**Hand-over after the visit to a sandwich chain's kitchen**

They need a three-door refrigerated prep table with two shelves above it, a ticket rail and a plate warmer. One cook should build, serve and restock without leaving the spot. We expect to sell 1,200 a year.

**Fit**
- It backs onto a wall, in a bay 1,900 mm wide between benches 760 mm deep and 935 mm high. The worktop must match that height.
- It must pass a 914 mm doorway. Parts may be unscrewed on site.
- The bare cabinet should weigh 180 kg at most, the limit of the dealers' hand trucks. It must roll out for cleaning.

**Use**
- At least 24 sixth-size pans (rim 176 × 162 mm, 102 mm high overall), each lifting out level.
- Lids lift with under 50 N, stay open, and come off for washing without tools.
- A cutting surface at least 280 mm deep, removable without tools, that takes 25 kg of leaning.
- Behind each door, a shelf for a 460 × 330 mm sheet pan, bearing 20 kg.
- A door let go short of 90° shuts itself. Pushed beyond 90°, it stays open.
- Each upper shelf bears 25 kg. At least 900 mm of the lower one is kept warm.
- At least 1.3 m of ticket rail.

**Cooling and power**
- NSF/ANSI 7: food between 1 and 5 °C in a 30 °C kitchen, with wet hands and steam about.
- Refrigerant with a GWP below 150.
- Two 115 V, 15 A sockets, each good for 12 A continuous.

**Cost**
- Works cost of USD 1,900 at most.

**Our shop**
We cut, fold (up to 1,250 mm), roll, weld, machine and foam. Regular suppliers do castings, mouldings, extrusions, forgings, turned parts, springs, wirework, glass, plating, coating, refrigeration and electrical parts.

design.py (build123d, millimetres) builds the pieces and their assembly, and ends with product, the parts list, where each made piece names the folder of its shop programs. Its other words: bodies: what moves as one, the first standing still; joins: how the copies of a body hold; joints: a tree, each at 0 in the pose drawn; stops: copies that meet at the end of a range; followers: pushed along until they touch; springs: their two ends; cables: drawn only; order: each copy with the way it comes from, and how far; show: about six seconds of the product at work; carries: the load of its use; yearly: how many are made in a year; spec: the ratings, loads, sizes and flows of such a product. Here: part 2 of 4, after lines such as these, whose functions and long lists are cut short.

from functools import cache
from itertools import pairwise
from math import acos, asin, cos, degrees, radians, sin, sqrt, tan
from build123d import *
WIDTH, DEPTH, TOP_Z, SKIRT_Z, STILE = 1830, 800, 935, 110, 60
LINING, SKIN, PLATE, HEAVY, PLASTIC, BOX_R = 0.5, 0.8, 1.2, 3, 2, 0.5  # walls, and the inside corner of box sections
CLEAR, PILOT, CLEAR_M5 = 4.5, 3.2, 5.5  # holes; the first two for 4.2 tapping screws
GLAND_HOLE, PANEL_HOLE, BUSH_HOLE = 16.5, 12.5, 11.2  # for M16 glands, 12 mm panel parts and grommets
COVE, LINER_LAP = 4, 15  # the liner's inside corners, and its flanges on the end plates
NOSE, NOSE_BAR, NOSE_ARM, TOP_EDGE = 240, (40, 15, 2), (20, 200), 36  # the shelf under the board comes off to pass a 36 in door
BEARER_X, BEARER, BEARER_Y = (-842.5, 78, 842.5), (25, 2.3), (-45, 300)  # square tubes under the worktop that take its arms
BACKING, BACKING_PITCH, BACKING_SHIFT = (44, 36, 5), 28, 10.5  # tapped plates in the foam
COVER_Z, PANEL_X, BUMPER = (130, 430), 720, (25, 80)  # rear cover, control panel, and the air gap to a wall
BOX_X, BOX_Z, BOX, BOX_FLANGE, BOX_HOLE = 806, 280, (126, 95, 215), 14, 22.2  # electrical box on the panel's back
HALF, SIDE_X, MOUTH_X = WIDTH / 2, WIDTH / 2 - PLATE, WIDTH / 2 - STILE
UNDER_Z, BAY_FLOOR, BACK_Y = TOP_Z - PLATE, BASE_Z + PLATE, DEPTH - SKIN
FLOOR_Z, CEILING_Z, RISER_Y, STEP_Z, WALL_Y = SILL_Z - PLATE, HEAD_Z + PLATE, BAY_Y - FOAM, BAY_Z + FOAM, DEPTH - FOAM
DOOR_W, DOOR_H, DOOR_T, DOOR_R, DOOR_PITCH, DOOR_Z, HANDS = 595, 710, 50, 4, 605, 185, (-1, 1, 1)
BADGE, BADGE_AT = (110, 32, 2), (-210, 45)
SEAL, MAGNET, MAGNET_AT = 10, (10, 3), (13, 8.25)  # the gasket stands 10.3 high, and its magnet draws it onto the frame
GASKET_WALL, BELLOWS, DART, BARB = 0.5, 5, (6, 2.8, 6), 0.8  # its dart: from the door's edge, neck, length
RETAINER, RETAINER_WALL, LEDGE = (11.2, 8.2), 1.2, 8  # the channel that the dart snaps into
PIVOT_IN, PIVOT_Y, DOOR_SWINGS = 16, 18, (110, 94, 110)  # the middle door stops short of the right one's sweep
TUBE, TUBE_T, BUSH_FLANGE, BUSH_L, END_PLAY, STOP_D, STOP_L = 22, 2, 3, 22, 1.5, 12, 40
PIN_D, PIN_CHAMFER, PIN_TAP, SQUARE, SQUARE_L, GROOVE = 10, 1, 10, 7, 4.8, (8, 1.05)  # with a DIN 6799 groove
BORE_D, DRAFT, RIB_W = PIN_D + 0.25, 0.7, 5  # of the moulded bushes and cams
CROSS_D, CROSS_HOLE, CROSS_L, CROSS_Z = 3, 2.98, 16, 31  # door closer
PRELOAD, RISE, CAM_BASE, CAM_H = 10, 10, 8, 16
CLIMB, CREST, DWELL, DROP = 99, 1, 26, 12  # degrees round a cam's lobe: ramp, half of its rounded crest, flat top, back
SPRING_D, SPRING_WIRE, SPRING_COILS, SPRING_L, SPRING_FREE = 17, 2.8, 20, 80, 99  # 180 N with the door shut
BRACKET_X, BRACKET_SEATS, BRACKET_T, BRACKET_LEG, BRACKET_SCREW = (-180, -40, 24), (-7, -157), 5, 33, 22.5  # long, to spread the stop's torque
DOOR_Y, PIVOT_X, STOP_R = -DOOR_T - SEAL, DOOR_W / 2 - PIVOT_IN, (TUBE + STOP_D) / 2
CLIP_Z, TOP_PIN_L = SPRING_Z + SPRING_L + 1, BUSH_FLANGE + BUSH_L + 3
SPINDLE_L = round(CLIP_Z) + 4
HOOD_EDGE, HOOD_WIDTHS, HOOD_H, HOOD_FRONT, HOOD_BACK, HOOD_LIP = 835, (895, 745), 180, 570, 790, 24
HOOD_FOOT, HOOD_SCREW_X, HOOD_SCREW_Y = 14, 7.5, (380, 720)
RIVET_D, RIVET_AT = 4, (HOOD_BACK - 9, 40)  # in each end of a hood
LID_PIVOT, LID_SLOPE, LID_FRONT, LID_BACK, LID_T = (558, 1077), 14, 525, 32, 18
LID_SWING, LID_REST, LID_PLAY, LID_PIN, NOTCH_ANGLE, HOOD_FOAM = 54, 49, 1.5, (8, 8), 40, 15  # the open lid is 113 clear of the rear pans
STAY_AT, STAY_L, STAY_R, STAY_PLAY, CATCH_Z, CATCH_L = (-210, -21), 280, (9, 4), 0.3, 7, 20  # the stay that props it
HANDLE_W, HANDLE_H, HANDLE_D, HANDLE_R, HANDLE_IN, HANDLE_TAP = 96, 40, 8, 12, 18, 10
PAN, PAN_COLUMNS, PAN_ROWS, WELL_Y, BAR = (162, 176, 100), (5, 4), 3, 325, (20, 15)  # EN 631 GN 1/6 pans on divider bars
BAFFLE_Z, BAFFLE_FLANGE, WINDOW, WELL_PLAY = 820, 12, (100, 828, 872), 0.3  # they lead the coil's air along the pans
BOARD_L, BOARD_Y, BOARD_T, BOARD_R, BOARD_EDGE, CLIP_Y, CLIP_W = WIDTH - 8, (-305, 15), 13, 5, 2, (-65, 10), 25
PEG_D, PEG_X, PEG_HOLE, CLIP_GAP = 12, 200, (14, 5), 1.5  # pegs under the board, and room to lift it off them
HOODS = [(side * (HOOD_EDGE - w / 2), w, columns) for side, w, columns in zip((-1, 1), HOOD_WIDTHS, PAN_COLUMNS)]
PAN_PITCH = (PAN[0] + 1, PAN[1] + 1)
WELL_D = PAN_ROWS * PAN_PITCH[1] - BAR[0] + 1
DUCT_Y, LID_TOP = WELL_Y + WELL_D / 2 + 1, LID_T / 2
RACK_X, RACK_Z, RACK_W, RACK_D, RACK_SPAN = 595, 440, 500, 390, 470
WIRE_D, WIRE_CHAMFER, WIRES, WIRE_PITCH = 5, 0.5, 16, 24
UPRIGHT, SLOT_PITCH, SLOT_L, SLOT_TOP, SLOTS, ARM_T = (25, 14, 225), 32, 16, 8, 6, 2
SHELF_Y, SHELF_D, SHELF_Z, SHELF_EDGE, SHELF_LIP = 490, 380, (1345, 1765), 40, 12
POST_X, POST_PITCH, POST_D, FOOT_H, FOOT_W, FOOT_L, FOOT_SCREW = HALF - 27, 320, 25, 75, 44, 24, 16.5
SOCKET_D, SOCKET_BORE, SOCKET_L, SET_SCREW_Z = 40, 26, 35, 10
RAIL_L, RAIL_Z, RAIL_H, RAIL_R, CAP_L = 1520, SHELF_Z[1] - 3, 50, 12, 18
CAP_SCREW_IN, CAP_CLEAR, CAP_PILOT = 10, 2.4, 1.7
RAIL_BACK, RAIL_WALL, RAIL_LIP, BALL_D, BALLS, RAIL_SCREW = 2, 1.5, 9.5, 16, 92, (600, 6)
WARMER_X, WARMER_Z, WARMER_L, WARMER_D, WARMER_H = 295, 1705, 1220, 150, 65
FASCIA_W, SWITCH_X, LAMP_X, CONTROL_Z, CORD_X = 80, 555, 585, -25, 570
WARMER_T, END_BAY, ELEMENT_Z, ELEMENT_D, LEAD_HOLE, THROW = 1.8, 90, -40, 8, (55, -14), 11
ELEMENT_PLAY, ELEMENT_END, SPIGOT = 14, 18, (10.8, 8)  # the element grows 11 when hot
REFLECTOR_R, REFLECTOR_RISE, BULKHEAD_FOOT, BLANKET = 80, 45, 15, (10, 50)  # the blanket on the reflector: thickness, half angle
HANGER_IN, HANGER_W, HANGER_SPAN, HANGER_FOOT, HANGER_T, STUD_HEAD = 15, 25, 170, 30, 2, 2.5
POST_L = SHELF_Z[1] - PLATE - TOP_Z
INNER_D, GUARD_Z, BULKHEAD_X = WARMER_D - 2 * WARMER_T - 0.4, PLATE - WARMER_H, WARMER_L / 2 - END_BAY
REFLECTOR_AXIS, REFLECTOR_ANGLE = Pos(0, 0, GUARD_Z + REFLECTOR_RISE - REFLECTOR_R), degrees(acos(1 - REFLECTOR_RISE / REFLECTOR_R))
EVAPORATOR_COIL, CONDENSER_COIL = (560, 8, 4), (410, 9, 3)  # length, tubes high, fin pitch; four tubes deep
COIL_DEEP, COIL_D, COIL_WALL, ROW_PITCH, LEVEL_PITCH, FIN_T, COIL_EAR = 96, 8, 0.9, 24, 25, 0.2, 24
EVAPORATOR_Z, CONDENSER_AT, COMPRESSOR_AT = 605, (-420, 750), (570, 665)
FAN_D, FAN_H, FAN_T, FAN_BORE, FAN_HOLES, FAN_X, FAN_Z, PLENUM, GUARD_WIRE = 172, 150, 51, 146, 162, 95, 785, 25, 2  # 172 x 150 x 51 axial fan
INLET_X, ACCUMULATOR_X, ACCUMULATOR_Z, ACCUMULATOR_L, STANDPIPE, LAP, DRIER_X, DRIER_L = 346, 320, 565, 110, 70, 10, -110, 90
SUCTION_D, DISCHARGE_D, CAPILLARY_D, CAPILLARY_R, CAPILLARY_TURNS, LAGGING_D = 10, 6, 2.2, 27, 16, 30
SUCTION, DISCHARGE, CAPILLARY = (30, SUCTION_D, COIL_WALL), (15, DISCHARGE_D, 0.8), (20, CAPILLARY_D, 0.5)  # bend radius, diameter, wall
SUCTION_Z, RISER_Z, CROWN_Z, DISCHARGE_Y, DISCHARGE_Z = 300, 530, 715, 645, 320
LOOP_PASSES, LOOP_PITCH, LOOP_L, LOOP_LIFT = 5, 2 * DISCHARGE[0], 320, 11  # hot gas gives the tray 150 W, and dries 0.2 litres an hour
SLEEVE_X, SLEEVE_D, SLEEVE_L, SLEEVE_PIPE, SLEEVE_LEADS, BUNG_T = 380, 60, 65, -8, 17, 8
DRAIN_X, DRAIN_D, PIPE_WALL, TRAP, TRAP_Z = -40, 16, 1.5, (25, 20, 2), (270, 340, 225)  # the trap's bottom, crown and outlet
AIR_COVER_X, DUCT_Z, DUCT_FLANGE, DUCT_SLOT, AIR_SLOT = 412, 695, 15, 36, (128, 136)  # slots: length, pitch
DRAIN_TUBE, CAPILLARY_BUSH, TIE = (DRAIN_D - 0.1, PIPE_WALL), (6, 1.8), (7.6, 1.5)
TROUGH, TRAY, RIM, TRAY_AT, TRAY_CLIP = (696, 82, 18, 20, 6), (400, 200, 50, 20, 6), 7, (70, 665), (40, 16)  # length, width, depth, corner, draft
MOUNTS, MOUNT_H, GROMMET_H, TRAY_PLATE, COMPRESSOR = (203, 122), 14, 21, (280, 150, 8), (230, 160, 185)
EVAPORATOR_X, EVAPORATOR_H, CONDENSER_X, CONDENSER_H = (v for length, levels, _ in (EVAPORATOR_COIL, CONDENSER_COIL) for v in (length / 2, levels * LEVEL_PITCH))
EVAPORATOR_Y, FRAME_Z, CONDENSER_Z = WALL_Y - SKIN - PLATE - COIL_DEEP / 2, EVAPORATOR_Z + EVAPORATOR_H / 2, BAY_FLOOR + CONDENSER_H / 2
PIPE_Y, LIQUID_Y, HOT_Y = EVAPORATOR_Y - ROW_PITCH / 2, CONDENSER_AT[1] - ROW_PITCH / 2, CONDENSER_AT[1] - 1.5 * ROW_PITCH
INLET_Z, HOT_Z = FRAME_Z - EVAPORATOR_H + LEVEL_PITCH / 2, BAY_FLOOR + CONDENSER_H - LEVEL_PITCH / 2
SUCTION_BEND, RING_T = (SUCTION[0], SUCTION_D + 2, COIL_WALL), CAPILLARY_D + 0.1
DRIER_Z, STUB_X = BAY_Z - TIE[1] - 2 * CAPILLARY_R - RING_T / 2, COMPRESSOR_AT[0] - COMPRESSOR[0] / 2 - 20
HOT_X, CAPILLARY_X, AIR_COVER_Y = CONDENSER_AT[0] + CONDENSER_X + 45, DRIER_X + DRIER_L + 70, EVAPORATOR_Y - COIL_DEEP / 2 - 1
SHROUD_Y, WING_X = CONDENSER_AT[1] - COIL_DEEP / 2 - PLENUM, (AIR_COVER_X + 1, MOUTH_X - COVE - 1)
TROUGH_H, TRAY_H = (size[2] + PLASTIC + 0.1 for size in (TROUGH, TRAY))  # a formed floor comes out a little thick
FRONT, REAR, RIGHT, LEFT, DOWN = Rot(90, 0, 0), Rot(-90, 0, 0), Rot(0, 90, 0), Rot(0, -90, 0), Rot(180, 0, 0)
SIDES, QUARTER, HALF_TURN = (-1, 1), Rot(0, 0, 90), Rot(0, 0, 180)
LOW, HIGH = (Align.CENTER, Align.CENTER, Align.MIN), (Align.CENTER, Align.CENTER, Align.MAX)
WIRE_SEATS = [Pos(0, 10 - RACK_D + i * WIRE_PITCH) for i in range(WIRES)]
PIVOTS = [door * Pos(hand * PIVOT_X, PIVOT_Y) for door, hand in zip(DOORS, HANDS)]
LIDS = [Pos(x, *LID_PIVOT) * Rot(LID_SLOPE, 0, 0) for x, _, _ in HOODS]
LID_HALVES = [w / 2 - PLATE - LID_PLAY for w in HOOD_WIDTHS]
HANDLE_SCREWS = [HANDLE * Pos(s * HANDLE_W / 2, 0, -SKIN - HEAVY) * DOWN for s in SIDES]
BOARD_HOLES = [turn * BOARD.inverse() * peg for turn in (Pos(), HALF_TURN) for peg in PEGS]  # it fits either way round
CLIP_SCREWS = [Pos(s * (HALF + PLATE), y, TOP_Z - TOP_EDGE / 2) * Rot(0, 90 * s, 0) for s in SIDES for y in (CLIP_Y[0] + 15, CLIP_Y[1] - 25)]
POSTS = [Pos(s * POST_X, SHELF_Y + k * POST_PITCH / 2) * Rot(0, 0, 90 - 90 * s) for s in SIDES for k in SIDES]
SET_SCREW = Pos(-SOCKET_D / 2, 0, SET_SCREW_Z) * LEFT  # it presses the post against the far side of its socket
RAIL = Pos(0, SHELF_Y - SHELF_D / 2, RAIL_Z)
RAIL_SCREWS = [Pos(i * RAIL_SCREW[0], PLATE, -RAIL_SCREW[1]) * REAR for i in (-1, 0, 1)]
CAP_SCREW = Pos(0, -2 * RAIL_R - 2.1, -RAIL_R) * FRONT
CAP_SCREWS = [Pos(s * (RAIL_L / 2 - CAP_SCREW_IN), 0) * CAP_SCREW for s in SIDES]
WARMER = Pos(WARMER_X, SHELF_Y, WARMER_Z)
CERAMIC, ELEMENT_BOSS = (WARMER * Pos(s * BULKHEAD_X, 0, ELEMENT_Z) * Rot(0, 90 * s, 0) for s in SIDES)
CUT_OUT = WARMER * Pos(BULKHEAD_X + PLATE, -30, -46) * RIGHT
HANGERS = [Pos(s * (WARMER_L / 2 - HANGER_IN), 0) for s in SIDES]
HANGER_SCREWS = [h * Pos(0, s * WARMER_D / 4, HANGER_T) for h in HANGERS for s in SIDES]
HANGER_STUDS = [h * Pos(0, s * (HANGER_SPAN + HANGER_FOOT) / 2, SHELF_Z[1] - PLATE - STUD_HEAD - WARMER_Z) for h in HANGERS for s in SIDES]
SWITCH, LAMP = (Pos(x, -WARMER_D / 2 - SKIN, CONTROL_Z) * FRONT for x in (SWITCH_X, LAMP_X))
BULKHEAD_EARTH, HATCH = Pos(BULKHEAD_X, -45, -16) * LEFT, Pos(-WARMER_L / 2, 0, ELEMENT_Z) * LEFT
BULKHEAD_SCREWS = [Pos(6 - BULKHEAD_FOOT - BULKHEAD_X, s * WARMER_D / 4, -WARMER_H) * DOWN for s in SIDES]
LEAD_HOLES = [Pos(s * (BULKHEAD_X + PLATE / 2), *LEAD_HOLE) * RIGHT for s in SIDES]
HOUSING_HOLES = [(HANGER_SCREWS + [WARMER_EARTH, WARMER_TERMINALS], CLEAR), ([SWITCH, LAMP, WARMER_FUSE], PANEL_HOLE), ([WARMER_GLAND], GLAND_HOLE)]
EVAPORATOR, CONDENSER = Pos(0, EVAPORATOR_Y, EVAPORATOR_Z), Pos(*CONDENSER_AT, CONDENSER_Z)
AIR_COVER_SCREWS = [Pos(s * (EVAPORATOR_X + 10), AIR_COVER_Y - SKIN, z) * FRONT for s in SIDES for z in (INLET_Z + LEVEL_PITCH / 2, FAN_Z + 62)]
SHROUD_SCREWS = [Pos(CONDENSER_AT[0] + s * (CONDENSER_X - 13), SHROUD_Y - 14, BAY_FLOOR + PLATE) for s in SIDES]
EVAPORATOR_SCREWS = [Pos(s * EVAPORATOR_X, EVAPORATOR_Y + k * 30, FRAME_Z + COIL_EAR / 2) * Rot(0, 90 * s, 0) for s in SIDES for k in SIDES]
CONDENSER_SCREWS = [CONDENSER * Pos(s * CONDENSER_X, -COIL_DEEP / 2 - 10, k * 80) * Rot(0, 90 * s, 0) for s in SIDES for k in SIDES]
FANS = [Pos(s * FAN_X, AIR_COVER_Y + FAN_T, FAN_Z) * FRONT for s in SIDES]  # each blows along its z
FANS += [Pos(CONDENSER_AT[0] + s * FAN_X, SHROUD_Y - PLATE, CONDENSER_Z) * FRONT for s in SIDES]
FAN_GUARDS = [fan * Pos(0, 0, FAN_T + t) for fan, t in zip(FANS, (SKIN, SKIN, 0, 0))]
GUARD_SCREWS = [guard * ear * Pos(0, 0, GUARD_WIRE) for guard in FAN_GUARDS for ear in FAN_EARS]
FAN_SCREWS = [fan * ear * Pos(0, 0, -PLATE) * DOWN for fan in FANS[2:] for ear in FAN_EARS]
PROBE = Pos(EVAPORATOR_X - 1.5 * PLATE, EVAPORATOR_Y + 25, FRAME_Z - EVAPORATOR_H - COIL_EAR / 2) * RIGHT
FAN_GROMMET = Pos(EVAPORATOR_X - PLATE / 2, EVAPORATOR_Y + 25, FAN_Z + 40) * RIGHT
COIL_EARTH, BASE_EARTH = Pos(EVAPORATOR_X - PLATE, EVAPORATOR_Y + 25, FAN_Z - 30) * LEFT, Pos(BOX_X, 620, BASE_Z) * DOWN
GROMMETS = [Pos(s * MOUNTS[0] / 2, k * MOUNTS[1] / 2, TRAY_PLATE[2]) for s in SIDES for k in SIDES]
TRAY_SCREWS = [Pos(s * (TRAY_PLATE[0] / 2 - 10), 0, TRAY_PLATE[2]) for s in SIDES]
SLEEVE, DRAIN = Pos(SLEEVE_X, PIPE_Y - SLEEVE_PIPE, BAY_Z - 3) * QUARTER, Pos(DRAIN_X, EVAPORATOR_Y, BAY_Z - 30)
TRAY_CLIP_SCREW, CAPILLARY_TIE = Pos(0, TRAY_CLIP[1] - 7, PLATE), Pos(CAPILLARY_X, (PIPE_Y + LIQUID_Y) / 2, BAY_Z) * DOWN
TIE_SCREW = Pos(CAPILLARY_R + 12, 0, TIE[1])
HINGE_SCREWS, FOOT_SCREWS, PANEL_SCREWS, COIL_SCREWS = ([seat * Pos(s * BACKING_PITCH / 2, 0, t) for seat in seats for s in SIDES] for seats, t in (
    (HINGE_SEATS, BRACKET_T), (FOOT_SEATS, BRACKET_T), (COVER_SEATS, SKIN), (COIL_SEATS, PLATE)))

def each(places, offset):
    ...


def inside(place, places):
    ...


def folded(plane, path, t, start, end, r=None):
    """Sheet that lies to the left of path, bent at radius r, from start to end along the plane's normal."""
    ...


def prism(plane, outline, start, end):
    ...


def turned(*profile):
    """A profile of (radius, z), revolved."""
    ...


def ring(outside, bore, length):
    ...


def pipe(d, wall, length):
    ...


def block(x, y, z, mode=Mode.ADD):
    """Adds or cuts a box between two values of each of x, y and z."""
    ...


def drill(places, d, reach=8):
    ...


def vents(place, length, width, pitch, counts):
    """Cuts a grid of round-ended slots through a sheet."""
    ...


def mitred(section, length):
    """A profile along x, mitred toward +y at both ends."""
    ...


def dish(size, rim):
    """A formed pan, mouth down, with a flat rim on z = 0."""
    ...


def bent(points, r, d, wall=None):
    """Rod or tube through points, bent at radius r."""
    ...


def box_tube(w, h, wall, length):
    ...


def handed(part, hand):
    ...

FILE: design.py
def gasket_section():
    """A dart with two barbs, a thin bellows, and the magnet's chamber, whose round corners ride over the frame's edge."""
    (u, v), w, h = MAGNET_AT, MAGNET[0] / 2 + 0.05 + GASKET_WALL, MAGNET[1] / 2 + 0.05 + GASKET_WALL
    dart = [(DART[1] / 2, 0), (DART[1] / 2, -RETAINER_WALL - 0.05), (DART[1] / 2 + BARB, -RETAINER_WALL - 0.05), (0.6, -DART[2])]
    with BuildSketch() as section:
        Polygon((22, 0), (22, 1), (SKIN, 1), (SKIN, 0), *[(DART[0] - a, b) for a, b in dart], *[(DART[0] + a, b) for a, b in dart[::-1]], align=None)
        for half, mode in ((w, Mode.ADD), (w - 3 * GASKET_WALL, Mode.SUBTRACT)):
            fold = [(half, 1), (half + BELLOWS, (1 + v - h) / 2), (half, v - h)]
            Polygon(*[(u + a, b) for a, b in fold], *[(u - a, b) for a, b in fold[::-1]], align=None, mode=mode)
        with Locations(MAGNET_AT):
            Rectangle(2 * w, 2 * h)
            Rectangle(MAGNET[0] + 0.1, MAGNET[1] + 0.1, mode=Mode.SUBTRACT)
        fillet(section.vertices().group_by(Axis.Y)[-1], 2 * GASKET_WALL)
    return section.sketch


def make_gasket_strip(length):
    return mitred(gasket_section(), length)


def make_magnet_strip(length):
    return mitred(Pos(MAGNET_AT) * Rectangle(*MAGNET), length - 0.2)


def make_badge():
    with BuildPart() as badge:
        with BuildSketch():
            RectangleRounded(*BADGE[:2], 2)
        extrude(amount=BADGE[2])
    return badge.part


def make_hinge_tube():
    return box_tube(TUBE, TUBE, TUBE_T, DOOR_H - 2 * SKIN)


def make_stop_pin():
    with BuildPart() as pin:
        Cylinder(STOP_D / 2, STOP_L, align=LOW)
    return pin.part


def pin_bore(start, end):
    """It widens from start to end."""
    return turned((0, start), (BORE_D / 2, start), (BORE_D / 2 + abs(end - start) * tan(radians(DRAFT)), end), (0, end))


def make_door_bush():
    """Its four ribs key in the hinge tube."""
    room = TUBE - 2 * TUBE_T - 0.2
    with BuildPart() as bush:
        with BuildSketch():
            RectangleRounded(TUBE - 0.2, TUBE - 0.2, 2)
        extrude(amount=-BUSH_FLANGE)
        with BuildSketch():
            Circle(BORE_D / 2 + 2.5)
            Rectangle(room, RIB_W)
            Rectangle(RIB_W, room)
        extrude(amount=BUSH_L, taper=DRAFT)
        add(pin_bore(-BUSH_FLANGE, BUSH_L), mode=Mode.SUBTRACT)
    return bush.part


def make_door_pin(length):
    """Its square end stands in the bracket, drawn tight by an M4 screw."""
    r = PIN_D / 2
    with BuildPart() as pin:
        add(turned((0, 0), (r, 0), (r, length - PIN_CHAMFER), (r - PIN_CHAMFER, length), (0, length)))
        Box(SQUARE, SQUARE, SQUARE_L, align=HIGH)
        drill([Pos(0, 0, -SQUARE_L)], 4, PIN_TAP)
    return pin.part


def make_spindle():
    with BuildPart() as spindle:
        add(make_door_pin(SPINDLE_L))
        add(Pos(0, 0, CLIP_Z) * ring(PIN_D, *GROOVE), mode=Mode.SUBTRACT)
        drill([Pos(0, 0, CROSS_Z) * RIGHT], CROSS_HOLE)
    return spindle.part


@cache
def cam_lobes():
    """All that lies under two lobes: each rises on a helix, over a rounded crest, to a flat top."""
    def height(a):
        ramp = RISE / CLIMB * (min(a, CLIMB) - max(CREST - abs(a - CLIMB), 0) ** 2 / (4 * CREST))
        return ramp * min(max((CLIMB + DWELL + DROP - a) / DROP, 0), 1)
    with BuildPart() as lobes:
        for start, end in pairwise((0, CLIMB - CREST, CLIMB + CREST, CLIMB + DWELL, CLIMB + DWELL + DROP, 180)):
            angles = [start + (end - start) * i / 10 for i in range(11)]
            rims = [Edge.make_spline([Vector(r, 0, height(a)).rotate(Axis.Z, a) for a in angles]) for r in (PIN_D / 2 - 1, 0.7 * TUBE)]
            with PolarLocations(0, 2):
                add(Solid.extrude(Face.make_surface_from_curves(*rims), (0, 0, -2 * CAM_H)))
    return lobes.part


def make_cam_blank():
    r = TUBE / 2 - TUBE_T - 0.4
    with BuildPart() as cam:
        add(turned((0, -CAM_BASE), (r, -CAM_BASE), (r - 0.3, RISE + 1), (0, RISE + 1)))
        add(cam_lobes(), mode=Mode.INTERSECT)
        add(pin_bore(-CAM_BASE, RISE + 1), mode=Mode.SUBTRACT)
    return cam.part


def make_fixed_cam():
    """Pinned to the spindle."""
    with BuildPart() as cam:
        add(make_cam_blank())
        drill([Pos(0, 0, -CAM_BASE / 2) * RIGHT], CROSS_D, TUBE)
    return cam.part


def make_closer_cam():
    """It slides in the hinge tube and rides on the fixed cam: it shuts the door from 89 degrees, and by 93 it rests on the flat tops."""
    with BuildPart() as cam:
        with BuildSketch(Plane.XY.offset(CAM_H)):
            RectangleRounded(TUBE - 2 * TUBE_T - 0.2, TUBE - 2 * TUBE_T - 0.2, 2)
        extrude(amount=-CAM_H - 1, taper=DRAFT)
        add(Pos(0, 0, RISE) * Rot(0, 0, CLIMB) * DOWN * cam_lobes(), mode=Mode.INTERSECT)
        add(pin_bore(CAM_H, -1), mode=Mode.SUBTRACT)
    return cam.part


def make_closer_spring():
    return pipe(SPRING_D, SPRING_WIRE, SPRING_L)

def make_hinge_bracket(hand, swing):
    """The stop pin runs in the curved slot and meets its end. The gap in the leg clears a bearer."""
    face, front, (tail, knee, end), gap = -DOOR_Y - PIVOT_Y, 0.5 - PIVOT_Y, BRACKET_X, BEARER_X[-1] - PIVOTS[-1].position.X
    with BuildPart() as bracket:
        add(folded(Plane.YZ, [(face, -BRACKET_LEG), (face, 0), (front, 0)], BRACKET_T, tail, end))
        add(prism(Plane.XY, [(tail, front), (knee, front), (tail, face - 25)], -BRACKET_T, 0), mode=Mode.SUBTRACT)
        fillet(bracket.edges().filter_by(Axis.Z).group_by(Axis.Y)[0], 6)
        block((gap - BEARER[0] / 2 - 2, gap + BEARER[0] / 2 + 2), (face - 2 * BRACKET_T - 1, face), (-BRACKET_LEG, 0), Mode.SUBTRACT)
        with BuildSketch():
            Rectangle(SQUARE + 0.1, SQUARE + 0.1, rotation=-PRELOAD)
            SlotArc(CenterArc((0, 0), STOP_R, 85, swing + 4, mode=Mode.PRIVATE), STOP_D + 0.6)
        extrude(amount=-BRACKET_T, mode=Mode.SUBTRACT)
        drill([Pos(x + s * BACKING_PITCH / 2, face, -BRACKET_SCREW) * FRONT for x in BRACKET_SEATS for s in SIDES], CLEAR_M5)
    return handed(bracket.part, hand)


# Hoods, lids, pans and board

def on_lid(y, z, swing=0):
    """A point of the lid's side, seen from the worktop."""
    a = radians(LID_SLOPE - swing)
    return LID_PIVOT[0] + y * cos(a) - z * sin(a), LID_PIVOT[1] - TOP_Z + y * sin(a) + z * cos(a)


def stay_slope(swing):
    """With its foot on the worktop."""
    return degrees(asin((on_lid(*STAY_AT, swing)[1] - STAY_R[1]) / STAY_L))


FOOT_Y = on_lid(*STAY_AT, LID_REST)[0] - STAY_L * cos(radians(stay_slope(LID_REST)))
CATCH_Y = FOOT_Y - sqrt((STAY_R[1] + LID_PIN[0] / 2) ** 2 - (CATCH_Z - STAY_R[1]) ** 2)
CATCHES = [Pos(x + w / 2 - PLATE, CATCH_Y, TOP_Z + CATCH_Z) * LEFT for x, w, _ in HOODS]
STAYS = [lid * Pos(w - SKIN - STAY_PLAY, *STAY_AT) * Rot(stay_slope(0) - LID_SLOPE, 0, 0) * LEFT for lid, w in zip(LIDS, LID_HALVES)]
HOOD_INSIDE = [(HOOD_BACK - PLATE - HOOD_FOAM, 0), (HOOD_BACK - PLATE - HOOD_FOAM, HOOD_H - PLATE - HOOD_FOAM), (HOOD_FRONT + PLATE, HOOD_H - PLATE - HOOD_FOAM)]


def make_hood(width):
    path = [(HOOD_BACK, 0), (HOOD_BACK, HOOD_H), (HOOD_FRONT, HOOD_H), (HOOD_FRONT, HOOD_H - HOOD_LIP)]
    return folded(Plane.YZ, path, PLATE, PLATE - width / 2, width / 2 - PLATE)


def make_hood_lining(width):
    """The flanges of its back wall lie in the foam, riveted to the hood's sides."""
    x, (y, z), bend, back = width / 2 - PLATE, HOOD_INSIDE[1], 2 * LINING, HOOD_BACK - 2 * PLATE
    with BuildPart() as lining:
        add(folded(Plane.YZ, HOOD_INSIDE, LINING, bend - x, x - bend))
        add(folded(Plane.XY, [(-x, back), (-x, y - LINING), (x, y - LINING), (x, back)], LINING, 0, z - 2 * bend))
        drill([Pos(0, *RIVET_AT) * RIGHT], RIVET_D + 0.1, width)
    return lining.part


def make_hood_foam(width):
    y, z = HOOD_BACK - PLATE, HOOD_H - PLATE
    with BuildPart() as foam:
        with BuildSketch(Plane.YZ) as section:
            Polygon((y, 0), (y, z), (HOOD_FRONT + PLATE, z), *HOOD_INSIDE[::-1], align=None)
            fillet(section.vertices().group_by(Axis.Y)[-1], PLATE)
        extrude(amount=width / 2 - 2 * PLATE, both=True)
        drill([Pos(s * width / 2, *RIVET_AT) * RIGHT for s in SIDES], 2 * RIVET_D, 5)
    return foam.part


def make_hood_side(hand):
    """Origin on its outer face. Its upper edge follows the shut lid, whose pin lies in an open notch: the open lid draws off for washing."""
    nose = on_lid(-LID_FRONT, LID_TOP)
    slope = [nose, (HOOD_FRONT, nose[1] + (HOOD_FRONT - nose[0]) * tan(radians(LID_SLOPE))), (HOOD_FRONT, HOOD_H), (nose[0], HOOD_H)]
    with BuildPart() as side:
        add(folded(Plane.XZ, [(-PLATE, HOOD_H), (-PLATE, 0), (HOOD_FOOT, 0)], PLATE, -HOOD_BACK, -nose[0]))
        add(prism(Plane.YZ, slope, -PLATE, 0), mode=Mode.SUBTRACT)
        fillet(side.edges().filter_by(Axis.X).group_by(Axis.Z)[-1], 2 * PLATE)
        with BuildSketch(Plane.YZ):
            with Locations(Pos(on_lid(0, 0)) * Rot(0, 0, -NOTCH_ANGLE) * Pos(-LID_T, 0.2)):
                SlotCenterToCenter(2 * LID_T, LID_PIN[0] + 0.4)
        extrude(amount=-PLATE, mode=Mode.SUBTRACT)
        drill([Pos(HOOD_SCREW_X, y) for y in HOOD_SCREW_Y], CLEAR)
        drill([Pos(0, *RIVET_AT) * RIGHT], RIVET_D + 0.1)
    return handed(side.part, hand)


def make_lid(w):
    """Origin on the pivot. The front flange stands on the worktop, and the right one has an ear for the stay."""
    bend, edge = 2 * SKIN, LID_TOP - on_lid(-LID_FRONT, LID_TOP)[1] / cos(radians(LID_SLOPE))
    with BuildPart() as lid:
        add(folded(Plane.XZ, [(w, -LID_TOP), (w, LID_TOP), (-w, LID_TOP), (-w, -LID_TOP)], SKIN, bend - LID_BACK, LID_FRONT - bend))
        add(folded(Plane.YZ, [(LID_BACK, -LID_TOP), (LID_BACK, LID_TOP), (-LID_FRONT, LID_TOP), (-LID_FRONT, edge)], SKIN, bend - w, w - bend))
        with BuildSketch(Plane.YZ.offset(w)) as ear:
            with Locations((STAY_AT[0], -LID_TOP)):
                Trapezoid(8 * STAY_R[0], STAY_R[0] - STAY_AT[1] - LID_TOP, 45, rotation=180, align=(Align.CENTER, Align.MIN))
            fillet(ear.vertices().group_by(Axis.Y)[0], STAY_R[0])
        extrude(amount=-SKIN)
        drill(HANDLE_SCREWS, CLEAR)
    return lid.part


def make_lid_lining(w):
    """A shallow tray, spot welded inside the lid's flanges."""
    x, front, back, bend = w - SKIN, SKIN - LID_FRONT, LID_BACK - SKIN, 2 * LINING
    with BuildPart() as lining:
        add(folded(Plane.XZ, [(-x, 0), (-x, -LID_TOP), (x, -LID_TOP), (x, 0)], LINING, bend - back, -front - bend))
        add(folded(Plane.YZ, [(front, 0), (front, -LID_TOP), (back, -LID_TOP), (back, 0)], LINING, bend - x, x - bend))
    return lining.part


def make_lid_foam(w):
    """Poured between lid and lining, over the handle's plate."""
    with BuildPart() as foam:
        wall = SKIN + LINING
        block((wall - w, w - wall), (wall - LID_FRONT, LID_BACK - wall), (LINING - LID_TOP, LID_TOP - SKIN))
        chamfer(foam.edges().filter_by(Plane.XY), LINING)
        block((-HANDLE_W / 2 - 18, HANDLE_W / 2 + 18), (-LID_FRONT, HANDLE_IN + 16 - LID_FRONT), (LID_TOP - 7, LID_TOP), Mode.SUBTRACT)
    return foam.part


def make_lid_pin():
    with BuildPart() as pin:
        Cylinder(LID_PIN[0] / 2, LID_PIN[1], align=LOW)
    return pin.part


def make_stay_catch():
    """It reaches past the side play of the stay's foot."""
    with BuildPart() as catch:
        Cylinder(LID_PIN[0] / 2, CATCH_L, align=LOW)
    return catch.part


def make_lid_stay():
    """It trails from the lid, and its foot drops behind a pin on the hood's side. To shut the lid, the foot is lifted over that pin."""
    (eye, foot), lean = STAY_R, asin((STAY_R[0] - STAY_R[1]) / STAY_L)
    flank = [(eye * cos(lean), -eye * sin(lean)), (foot * cos(lean), -STAY_L - foot * sin(lean))]
    with BuildPart() as stay:
        with BuildSketch():
            Polygon(*flank[::-1], *[(-u, v) for u, v in flank], align=None)
            Circle(eye)
            with Locations((0, -STAY_L)):
                Circle(foot)
        extrude(amount=HEAVY)
        Hole(LID_PIN[0] / 2 + 0.15)
    return stay.part


def make_handle_plate():
    """It spreads the handle's load into the thin lid."""
    with BuildPart() as plate:
        with BuildSketch():
            RectangleRounded(HANDLE_W + 34, 30, 5)
        extrude(amount=-HEAVY)
        drill([Pos(s * HANDLE_W / 2, 0) for s in SIDES], CLEAR)
    return plate.part


HANDLE_PATH = [(-HANDLE_W / 2, 0, 0), (-HANDLE_W / 2, 0, HANDLE_H), (HANDLE_W / 2, 0, HANDLE_H), (HANDLE_W / 2, 0, 0)]


def make_lid_handle():
    with BuildPart() as handle:
        add(bent(HANDLE_PATH, HANDLE_R, HANDLE_D))
        drill([Pos(HANDLE_PATH[0]), Pos(HANDLE_PATH[-1])], 4, HANDLE_TAP)  # M4
    return handle.part


def make_divider_bar():
    w, reach = BAR[0] / 2, WELL_D / 2 - WELL_PLAY
    with BuildPart() as bar:
        add(folded(Plane.XZ, [(w, PLATE - BAR[1]), (w, PLATE), (-w, PLATE), (-w, PLATE - BAR[1])], PLATE, -reach, reach))
        block((2 * PLATE - w, w - 2 * PLATE), (-reach - BAFFLE_FLANGE, reach + BAFFLE_FLANGE), (0, PLATE))
    return bar.part


def make_well_baffle(columns):
    """It hangs in the well and lifts out. Cold air enters by its rear windows, sweeps the pans and leaves by the front ones; its notches locate the bars."""
    x, y, lip = (columns * PAN_PITCH[0] + BAR[0]) / 2, WELL_D / 2 - PLATE, WELL_D / 2 + BAFFLE_FLANGE
    with BuildPart() as baffle:
        add(folded(Plane.YZ, [(-lip, TOP_Z), (-y, TOP_Z), (-y, BAFFLE_Z), (y, BAFFLE_Z), (y, TOP_Z), (lip, TOP_Z)], SKIN, -x, x))
        for bar in [(i - columns / 2) * PAN_PITCH[0] for i in range(columns + 1)]:
            block((bar - WINDOW[0] / 2, bar + WINDOW[0] / 2), (-lip, lip), WINDOW[1:], Mode.SUBTRACT)
            block((bar - BAR[0] / 2 - WELL_PLAY, bar + BAR[0] / 2 + WELL_PLAY), (-lip, lip), (TOP_Z - BAR[1], TOP_Z + PLATE), Mode.SUBTRACT)
    return baffle.part


def make_pan():
    with BuildPart() as pan:
        add(dish((PAN[0] - 28, PAN[1] - 28, PAN[2], 25, 4), PAN[:2]))
        fillet(pan.edges().filter_by(Axis.Z), 6)
    return pan.part


def make_cutting_board():
    with BuildPart() as board:
        with BuildSketch():
            RectangleRounded(BOARD_L, BOARD_Y[1] - BOARD_Y[0], BOARD_R)
        extrude(amount=BOARD_T)
        fillet(board.edges().group_by(Axis.Z)[-1], BOARD_EDGE)
        drill(BOARD_HOLES, *PEG_HOLE)
    return board.part


def make_board_peg():
    with BuildPart() as peg:
        Cylinder(PEG_D / 2, HEAVY, align=LOW)
    return peg.part


def make_board_clip(hand):
    x, z = HALF + PLATE, TOP_Z + BOARD_T + CLIP_GAP + PLATE
    with BuildPart() as clip:
        add(folded(Plane.XZ, [(x, TOP_Z - TOP_EDGE + 6), (x, z), (x - CLIP_W, z)], PLATE, -CLIP_Y[1], -CLIP_Y[0]))
        fillet(clip.edges().filter_by(Axis.Z).group_by(Axis.X)[0], 5)
        drill(CLIP_SCREWS, CLEAR)
    return handed(clip.part, hand)


# Wire shelves

def make_upright():
    w, d = UPRIGHT[0] / 2, UPRIGHT[1]
    with BuildPart() as upright:
        add(folded(Plane.XY, [(-w, d), (-w, 0), (w, 0), (w, d)], ARM_T, 5 - UPRIGHT[2], 5))
        with Locations(*[(0, 0, -SLOT_TOP - i * SLOT_PITCH) for i in range(SLOTS)]):
            Box(ARM_T + 1, 5, SLOT_L, align=HIGH, mode=Mode.SUBTRACT)
    return upright.part


def make_shelf_arm():
    """Two hooks go through the upright's slots and drop behind its face."""
    outline = [(0, 0), (-RACK_D, 0), (-RACK_D, -14), (0, -SLOT_TOP - 2 * SLOT_PITCH)]
    for z in (-SLOT_TOP - SLOT_L - SLOT_PITCH, -SLOT_TOP - SLOT_L):
        outline += [(0, z), (ARM_T + 0.5, z), (ARM_T + 0.5, z - 5), (11, z - 5), (11, z + 10), (0, z + 10)]
    with BuildPart() as arm:
        add(prism(Plane.YZ, outline, -ARM_T / 2, ARM_T / 2))
        drill(each(WIRE_SEATS, RIGHT), WIRE_D + 0.2)
    return arm.part


def make_shelf_wire():
    with BuildPart() as wire:
        Cylinder(WIRE_D / 2, RACK_W, rotation=(0, 90, 0))
        chamfer(wire.edges().filter_by(GeomType.CIRCLE), WIRE_CHAMFER)
    return wire.part


# Overshelf

def make_overshelf(upper):
    # Roll formed, with its ends welded in, as it is longer than the brake
    y, z = SHELF_D / 2, -SHELF_EDGE
    with BuildPart() as shelf:
        add(folded(Plane.YZ, [(y - SHELF_LIP, z), (y, z), (y, 0), (-y, 0), (-y, z), (SHELF_LIP - y, z)], PLATE, -SIDE_X, SIDE_X))
        if upper:
            drill([Pos(0, -SHELF_Y, -SHELF_Z[1]) * RAIL * p for p in RAIL_SCREWS], CLEAR)
        else:
            drill([Pos(0, -SHELF_Y) * p for p in POSTS], POST_D + 0.6)
    return shelf.part


def make_shelf_end():
    with BuildPart() as end:
        with BuildSketch(Plane.YZ):
            RectangleRounded(SHELF_D, SHELF_EDGE, 2 * PLATE, align=(Align.CENTER, Align.MAX))
        extrude(amount=PLATE / 2, both=True)
    return end.part


def make_post():
    return pipe(POST_D, PLATE, POST_L)


def make_post_foot():
    x = -POST_D / 2
    with BuildPart() as foot:
        add(folded(Plane.XZ, [(x - FOOT_L, 0), (x, 0), (x, FOOT_H)], BRACKET_T, -FOOT_W / 2, FOOT_W / 2))
        fillet(foot.edges().filter_by(Axis.X).group_by(Axis.Z)[-1], 6)
        drill([Pos(x - FOOT_SCREW, s * BACKING_PITCH / 2) for s in SIDES], CLEAR_M5)
    return foot.part


def make_socket():
    with BuildPart() as socket:
        add(ring(SOCKET_D, SOCKET_BORE, SOCKET_L))
        drill([SET_SCREW], 6, 10)  # M6
    return socket.part


def rail_outline(grow):
    """The ticket rail's round hood and its ramp, from the back wall to the lip."""
    r, ramp = RAIL_R + grow, Vector(1, -1).normalized()
    knee = Vector(-RAIL_R, -RAIL_R) + Vector(ramp.Y, -ramp.X) * r
    with BuildLine() as line:
        Line((0, grow), (-RAIL_R, grow))
        TangentArc((-RAIL_R, grow), knee, tangent=(-1, 0))
        Line(knee, knee + ramp * RAIL_LIP)
    return line.edges(), knee + ramp * RAIL_LIP


def ticket_rail_section():
    (outer, a), (inner, b) = rail_outline(0), rail_outline(-RAIL_WALL)
    with BuildSketch() as section:
        with BuildLine():
            add(outer + inner)
            Line(a, b)
            Line((0, 0), (0, -RAIL_WALL))
        make_face()
        Rectangle(RAIL_BACK, RAIL_H, align=Align.MAX)
    return section.sketch


def make_ticket_rail():
    with BuildPart() as rail:
        extrude(Plane.YZ * ticket_rail_section(), RAIL_L / 2, both=True)
        drill(RAIL_SCREWS, PILOT, 5)
        drill(CAP_SCREWS, CAP_PILOT)
    return rail.part


def make_rail_cap(hand):
    def outline(grow):
        edges, lip = rail_outline(grow)
        with BuildSketch() as shape:
            with BuildLine():
                add(edges)
                Polyline(lip, (lip.X, -RAIL_H - grow), (0, -RAIL_H - grow), (0, grow))
            make_face()
        return shape.sketch
    with BuildPart() as cap:
        extrude(Plane.YZ * outline(2.2), PLASTIC, dir=(1, 0, 0))
        extrude(Plane.YZ * (outline(2.2) - outline(0.25)), CAP_L - PLASTIC, dir=(-1, 0, 0), taper=0.6)
        drill([Pos(-CAP_SCREW_IN, 0) * CAP_SCREW], CAP_CLEAR)
    return handed(cap.part, hand)


# Warmer: origin in the middle of its top

def warmer_section():
    with BuildSketch() as section:
        Rectangle(WARMER_D, WARMER_H, align=(Align.CENTER, Align.MAX))
        fillet(section.vertices().group_by(Axis.Y)[-1], WARMER_T + BOX_R)
        with Locations((0, -WARMER_T)):
            RectangleRounded(WARMER_D - 2 * WARMER_T, 2 * WARMER_H, BOX_R, align=(Align.CENTER, Align.MAX), mode=Mode.SUBTRACT)
    return section.sketch


def make_warmer_housing():
    with BuildPart() as housing:
        extrude(Plane.YZ * warmer_section(), WARMER_L / 2, both=True)
        for places, d in HOUSING_HOLES:
            drill(places, d)
    return housing.part


def make_warmer_guard():
    """The bottom and both ends of the warmer. Its slots leave seven tenths of the bottom open, and keep a finger out."""
    x, z = WARMER_L / 2, -WARMER_T
    with BuildPart() as guard:
        path = [(2 * HANGER_IN - 5 - x, z), (-x, z), (-x, -WARMER_H), (x, -WARMER_H), (x, z), (x + 5 - 2 * HANGER_IN, z)]
        add(folded(Plane.XZ, path, PLATE, -INNER_D / 2, INNER_D / 2))
        vents(Pos(0, 0, -WARMER_H), 96, 11.5, (100, 13.5), (10, 10))
        drill(HANGER_SCREWS, PILOT)
        drill(BULKHEAD_SCREWS, CLEAR)
        drill([HATCH], PANEL_HOLE)
    return guard.part


def arch(r, t, angle, x):
    with BuildPart() as shell:
        with BuildSketch(Plane.XZ.rotated((-angle, 0, 0))):
            with Locations((0, r + t / 2)):
                Rectangle(2 * x, t)
        revolve(axis=Axis.X, revolution_arc=2 * angle)
    return shell.part


def make_reflector():
    return arch(REFLECTOR_R, SKIN, REFLECTOR_ANGLE, BULKHEAD_X)


def make_blanket():
    return arch(REFLECTOR_R + SKIN, *BLANKET, BULKHEAD_X - 10)

def make_bulkhead(hand):
    """The right one is welded in. The left one unscrews, so that a worn element can be drawn out through the guard's end."""
    path = [(BULKHEAD_X, -WARMER_T - 1), (BULKHEAD_X, GUARD_Z), (BULKHEAD_X + BULKHEAD_FOOT, GUARD_Z)]
    with BuildPart() as plate:
        add(handed(folded(Plane.XZ, path, PLATE, -INNER_D / 2, INNER_D / 2), hand))
        drill([WARMER.inverse() * CERAMIC, *LEAD_HOLES], BUSH_HOLE)
        drill([WARMER.inverse() * ELEMENT_BOSS], ELEMENT_D + 0.5)
        drill([BULKHEAD_EARTH, WARMER.inverse() * CUT_OUT], CLEAR)
        drill(BULKHEAD_SCREWS, PILOT)
    return plate.part


def make_hole_plug():
    r = PANEL_HOLE / 2 - 0.05
    return turned((0, 1), (r + 1.5, 0.4), (r + 1.5, 0), (r, 0), (r, -PLATE), (r + 0.5, -PLATE), (r - 0.3, -5), (0, -5))


def make_element():
    """A nut draws the boss at its right end onto the earthed bulkhead, which earths the sheath; the left end slides in a bush."""
    r, x, end = ELEMENT_D / 2, BULKHEAD_X, BULKHEAD_X + ELEMENT_END
    left = ELEMENT_PLAY + 3 - x
    return turned((0, -end), (1.5, -end), (1.5, left), (r, left), (r, x - 3), (6, x - 3), (6, x), (r, x), (r, x + 10), (1.5, x + 10), (1.5, end), (0, end))


def make_cut_out():
    return turned((0, -7), (2, -7), (2, 0), (8, 0), (8, 13), (0, 13))


def make_ceramic_bush():
    r, (d, spigot), socket = ELEMENT_D / 2 + 0.3, SPIGOT, 2 * ELEMENT_PLAY
    return turned((1.8, spigot), (d / 2, spigot), (d / 2, 0), (8, 0), (8, -socket), (r, -socket), (r, -3), (1.8, -3))


def make_lead_grommet():
    r, z = BUSH_HOLE / 2, PLATE / 2
    return turned((2.8, -2.5), (6.5, -2.5), (6.5, -z), (r, -z), (r, z), (6.5, z), (6.5, 2.5), (2.8, 2.5))


def make_fascia():
    with BuildPart() as plate:
        block((WARMER_L / 2 - FASCIA_W, WARMER_L / 2), (-WARMER_D / 2 - SKIN, -WARMER_D / 2), (-2, -WARMER_H))
        drill([SWITCH], PANEL_HOLE)
        drill([LAMP], 14)
    return plate.part


def make_hanger():
    y, z = HANGER_SPAN / 2, HANGER_STUDS[0].position.Z - HANGER_T
    with BuildPart() as hanger:
        add(folded(Plane.YZ, [(-y - HANGER_FOOT, z), (-y, z), (-y, 0), (y, 0), (y, z), (y + HANGER_FOOT, z)], HANGER_T, -HANGER_W / 2, HANGER_W / 2))
        drill(inside(HANGERS[0].inverse(), HANGER_SCREWS), CLEAR)
        drill(inside(HANGERS[0].inverse(), HANGER_STUDS), 6.6)
    return hanger.part


# Refrigeration

LOOP = [(TRAY_AT[0] + s * (-1) ** i * LOOP_L / 2, HOT_Y - i * LOOP_PITCH, BAY_FLOOR + LOOP_LIFT) for i in range(LOOP_PASSES) for s in SIDES]
DISCHARGE_PATH = [(HOT_X - 2 * LAP, HOT_Y, HOT_Z), (*LOOP[0][:2], HOT_Z), *LOOP, (*LOOP[-1][:2], DISCHARGE_Z),
                  (LOOP[-1][0], DISCHARGE_Y, DISCHARGE_Z), (STUB_X + LAP, DISCHARGE_Y, DISCHARGE_Z)]
SUCTION_PATH = [(STUB_X + LAP, PIPE_Y, SUCTION_Z), (SLEEVE_X, PIPE_Y, SUCTION_Z), (SLEEVE_X, PIPE_Y, RISER_Z)]
CROWN_PATH = [(SLEEVE_X, PIPE_Y, RISER_Z - LAP), (SLEEVE_X, PIPE_Y, CROWN_Z), (ACCUMULATOR_X, PIPE_Y, CROWN_Z),
              (ACCUMULATOR_X, PIPE_Y, ACCUMULATOR_Z + ACCUMULATOR_L - LAP)]
EXCHANGER_X = SLEEVE_X - (SUCTION_D + CAPILLARY_D) / 2
CAPILLARY_PATH = [(CAPILLARY_X, PIPE_Y, DRIER_Z), (EXCHANGER_X, PIPE_Y, DRIER_Z), (EXCHANGER_X, PIPE_Y, INLET_Z), (INLET_X - LAP, PIPE_Y, INLET_Z)]


def make_discharge_line():
    return bent(DISCHARGE_PATH, *DISCHARGE)


def make_suction_line():
    return bent(SUCTION_PATH, *SUCTION)


def make_suction_bend():
    """It draws vapour from the top of the accumulator."""
    return bent(CROWN_PATH, *SUCTION_BEND)


def make_capillary():
    # Its riser is soldered along the suction line. Its 2.7 m coil is drawn as a plain ring
    with BuildPart() as tube:
        add(bent(CAPILLARY_PATH, *CAPILLARY))
        add(Pos(DRIER_X + DRIER_L - LAP, LIQUID_Y, DRIER_Z) * RIGHT * pipe(*CAPILLARY[1:], CAPILLARY_X - DRIER_X - DRIER_L + LAP))
        coil = pipe(2 * CAPILLARY_R + RING_T, RING_T, LIQUID_Y - PIPE_Y + RING_T)
        add(Pos(CAPILLARY_X, PIPE_Y - RING_T / 2, DRIER_Z + CAPILLARY_R) * REAR * coil)
    return tube.part


def make_capillary_bush():
    return pipe(*CAPILLARY_BUSH, LAP + 2)


def make_evaporator_frame():
    """The coil hangs from it, and its legs are the sides of the fans' plenum."""
    x, y, front = EVAPORATOR_X, WALL_Y - SKIN, AIR_COVER_Y + PLATE
    with BuildPart() as frame:
        path = [(x + 20, front), (x, front), (x, y), (-x, y), (-x, front), (-x - 20, front)]
        add(folded(Plane.XY, path, PLATE, FRAME_Z + 1, CEILING_Z - COVE - 1))
        drill(COIL_SCREWS, CLEAR_M5)
        drill(AIR_COVER_SCREWS, PILOT)
        drill([FAN_GROMMET], BUSH_HOLE)
        drill([COIL_EARTH, *EVAPORATOR_SCREWS], CLEAR)
    return frame.part


def make_condenser_frame():
    """Fan shroud and lid. Lid and coil reach the rear cover, so that the bay's warm air is not drawn in again."""
    (x, y), w, face, top = CONDENSER_AT, CONDENSER_X, SHROUD_Y - PLATE, BAY_FLOOR + CONDENSER_H + 2
    with BuildPart() as frame:
        back = y - COIL_DEEP / 2 - 1
        add(folded(Plane.XY, [(x - w, back), (x - w, face), (x + w, face), (x + w, back)], PLATE, BAY_FLOOR + 2 * PLATE, top - 2 * PLATE))
        path = [(BACK_Y - 1, top), (face, top), (face, BAY_FLOOR + PLATE), (face - 22, BAY_FLOOR + PLATE)]
        add(folded(Plane.YZ, path, PLATE, x - w + 2 * PLATE, x + w - 2 * PLATE))
        drill(FANS[2:], FAN_BORE)
        drill(FAN_SCREWS + SHROUD_SCREWS + CONDENSER_SCREWS, CLEAR)
    return frame.part


def make_air_cover():
    """Air goes in by the slots at the bottom and up through the coil; the fans, clear of its drip, blow it into the duct."""
    x, y, back = AIR_COVER_X, AIR_COVER_Y - SKIN, WALL_Y - COVE + 1
    with BuildPart() as cover:
        add(folded(Plane.XY, [(-x, back), (-x, y), (x, y), (x, back)], SKIN, STEP_Z + 2, CEILING_Z - 2))
        vents(Pos(0, y, INLET_Z) * FRONT, AIR_SLOT[0], 11, (AIR_SLOT[1], 14), (4, 6))
        drill(FAN_GUARDS[:2], FAN_BORE)
        drill(GUARD_SCREWS + AIR_COVER_SCREWS, CLEAR)
    return cover.part


def make_duct(length, back, top):
    """A trough behind the wells. Its slots face the windows of their baffles; beside the wells they blow into the cabinet."""
    with BuildPart() as duct:
        path = [(back, DUCT_Z - DUCT_FLANGE), (back, DUCT_Z), (DUCT_Y, DUCT_Z), (DUCT_Y, top - SKIN), (DUCT_Y + DUCT_FLANGE, top - SKIN)]
        add(folded(Plane.YZ, path, SKIN, -length / 2, length / 2))
        vents(Pos(0, DUCT_Y, WINDOW[1] + DUCT_SLOT / 2) * FRONT, AIR_SLOT[0], DUCT_SLOT, (AIR_SLOT[1], 0), (int(length / AIR_SLOT[1]), 1))
    return duct.part


def make_air_duct():
    return make_duct(2 * AIR_COVER_X - 4, AIR_COVER_Y - SKIN, CEILING_Z - 2)


def make_duct_wing():
    return make_duct(WING_X[1] - WING_X[0], WALL_Y - SKIN, CEILING_Z - SKIN)


def make_tray(size):
    return dish(size, (size[0] + 2 * RIM, size[1] + 2 * RIM))


def make_trough():
    with BuildPart() as trough:
        add(make_tray(TROUGH))
        drill([Pos(DRAIN_X, 0, TROUGH[2])], DRAIN_D)
    return trough.part


def make_tray_clip():
    (w, foot), top = TRAY_CLIP, TRAY_H + PLATE
    with BuildPart() as clip:
        add(folded(Plane.YZ, [(foot, PLATE), (PLATE, PLATE), (PLATE, top), (-RIM - 2, top)], PLATE, -w / 2, w / 2))
        drill([TRAY_CLIP_SCREW], CLEAR)
    return clip.part


def make_compressor_tray():
    with BuildPart() as tray:
        with BuildSketch():
            RectangleRounded(*TRAY_PLATE[:2], 8)
        extrude(amount=TRAY_PLATE[2])
        drill(GROMMETS, 6, 10)  # M6
        drill(TRAY_SCREWS, CLEAR, 10)
    return tray.part


# Bought parts, to their outside sizes

def make_coil(length, levels, pitch):
    """Tubes expanded into collared fins, between two end plates. Two of the tubes are drawn, and of the others the bends"""
    x, h, r = length / 2 - PLATE, levels * LEVEL_PITCH, ROW_PITCH / 2
    bend = bent([(x - 1, -r, 0), (x + 18, -r, 0), (x + 18, r, 0), (x - 1, r, 0)], r, COIL_D)
    with BuildPart() as coil:
        for s in SIDES:
            block((s * (x - PLATE), s * x), (-COIL_DEEP / 2, COIL_DEEP / 2), (-h / 2, h / 2))
        with Locations(Pos(0, ROW_PITCH), HALF_TURN * Pos(0, ROW_PITCH), HALF_TURN * Pos(0, -ROW_PITCH)):
            add([Pos(0, 0, (i + 0.5) * LEVEL_PITCH - h / 2) * bend for i in range(levels)])
        with Locations(*[(0, 3 * r, s * (h - LEVEL_PITCH) / 2) for s in SIDES]):
            Cylinder(COIL_D / 2 + FIN_T, 2 * x - PLATE, rotation=(0, 90, 0))
        with BuildSketch(*[Plane.YZ.offset(p.position.X) for p in GridLocations(pitch, 0, length // pitch - 2, 1)]):
            RectangleRounded(COIL_DEEP - 1, h - 2, 12)  # the round corners lead melt water into the trough
        extrude(amount=FIN_T)
    return coil.part


def make_evaporator_coil():
    """Its outlet stands up in the accumulator, which keeps liquid back from the compressor."""
    x, y, low, outlet = EVAPORATOR_X - PLATE, EVAPORATOR_Y - COIL_DEEP / 2, FRAME_Z - EVAPORATOR_H, INLET_Z + LEVEL_PITCH
    with BuildPart() as coil:
        add(EVAPORATOR * make_coil(*EVAPORATOR_COIL))
        for s in SIDES:
            block((s * (x - PLATE), s * x), (y + 2, y + COIL_DEEP - 2), (low - COIL_EAR, FRAME_Z + COIL_EAR))
            block((s * (x - PLATE), s * (x + 20)), (AIR_COVER_Y, AIR_COVER_Y + PLATE), (low, FRAME_Z))
        add(Pos(x, PIPE_Y, INLET_Z) * RIGHT * pipe(COIL_D, COIL_WALL, INLET_X - x))
        add(bent([(x, PIPE_Y, outlet), (ACCUMULATOR_X, PIPE_Y, outlet), (ACCUMULATOR_X, PIPE_Y, ACCUMULATOR_Z + STANDPIPE)], LEVEL_PITCH / 2, COIL_D, COIL_WALL))
        drill(EVAPORATOR_SCREWS + AIR_COVER_SCREWS, PILOT)
        drill([PROBE], BUSH_HOLE)
    return coil.part


def make_condenser_coil():
    x, y, low = CONDENSER_X - PLATE, CONDENSER_AT[1] - COIL_DEEP / 2, BAY_FLOOR + LEVEL_PITCH / 2
    end = CONDENSER_AT[0] + x
    with BuildPart() as coil:
        add(CONDENSER * make_coil(*CONDENSER_COIL))
        for s in SIDES:
            block([CONDENSER_AT[0] + s * v for v in (x - PLATE, x)], (y - COIL_EAR + 2, y), (BAY_FLOOR, BAY_FLOOR + CONDENSER_H))
        add(Pos(end, HOT_Y, HOT_Z) * RIGHT * ring(COIL_D, DISCHARGE_D + 0.1, HOT_X - end))
        add(bent([(end, LIQUID_Y, low), (HOT_X, LIQUID_Y, low), (HOT_X, LIQUID_Y, DRIER_Z), (DRIER_X + LAP, LIQUID_Y, DRIER_Z)], LEVEL_PITCH / 2, COIL_D, COIL_WALL))
        drill(CONDENSER_SCREWS, PILOT)
    return coil.part


def make_lagging():
    """From the compressor to the accumulator, which hangs over the trough."""
    path = [(STUB_X - 1, PIPE_Y, SUCTION_Z), SUCTION_PATH[1], *CROWN_PATH[1:3], (ACCUMULATOR_X, PIPE_Y, ACCUMULATOR_Z + ACCUMULATOR_L + 1)]
    with BuildPart() as lagging:
        add(bent(path, SUCTION[0], LAGGING_D, (LAGGING_D - SUCTION_BEND[1] - 0.1) / 2))
        add(bent(CAPILLARY_PATH, CAPILLARY[0], CAPILLARY_D + 0.4), mode=Mode.SUBTRACT)
    return lagging.part


def make_capillary_tie():
    (w, t), y = TIE, (LIQUID_Y - PIPE_Y + RING_T) / 2
    with BuildPart() as tie:
        block((-w / 2, w / 2), (-y - t, y + t), (0, 2 * t + RING_T + 0.3))
        block((-w / 2, w / 2), (-y, y), (t, t + RING_T + 0.3), Mode.SUBTRACT)
        block((0, TIE_SCREW.position.X + 6), (-6, 6), (0, t))
        drill([TIE_SCREW], CLEAR)
    return tie.part


def make_drain_trap():
    (x, y, top), r, (low, crown, outlet) = DRAIN.position, TRAP[0], TRAP_Z
    return bent([(x, y - 2 * r * i, z) for i, pair in enumerate(((top + LAP, low), (low, crown), (crown, outlet))) for z in pair], *TRAP)


def make_bumper():
    (d, length), stud = BUMPER, 2.5
    return turned((0, -10), (stud, -10), (stud, 0), (d / 2, 0), (d / 2 - 3, length), (0, length))


def make_snap_bush():
    r = BOX_HOLE / 2 - 0.05
    return turned((9, 2), (r + 1.5, 2), (r + 1.5, 0), (r, 0), (r, -PLATE), (r + 0.5, -PLATE), (r - 0.5, -9), (9, -9))
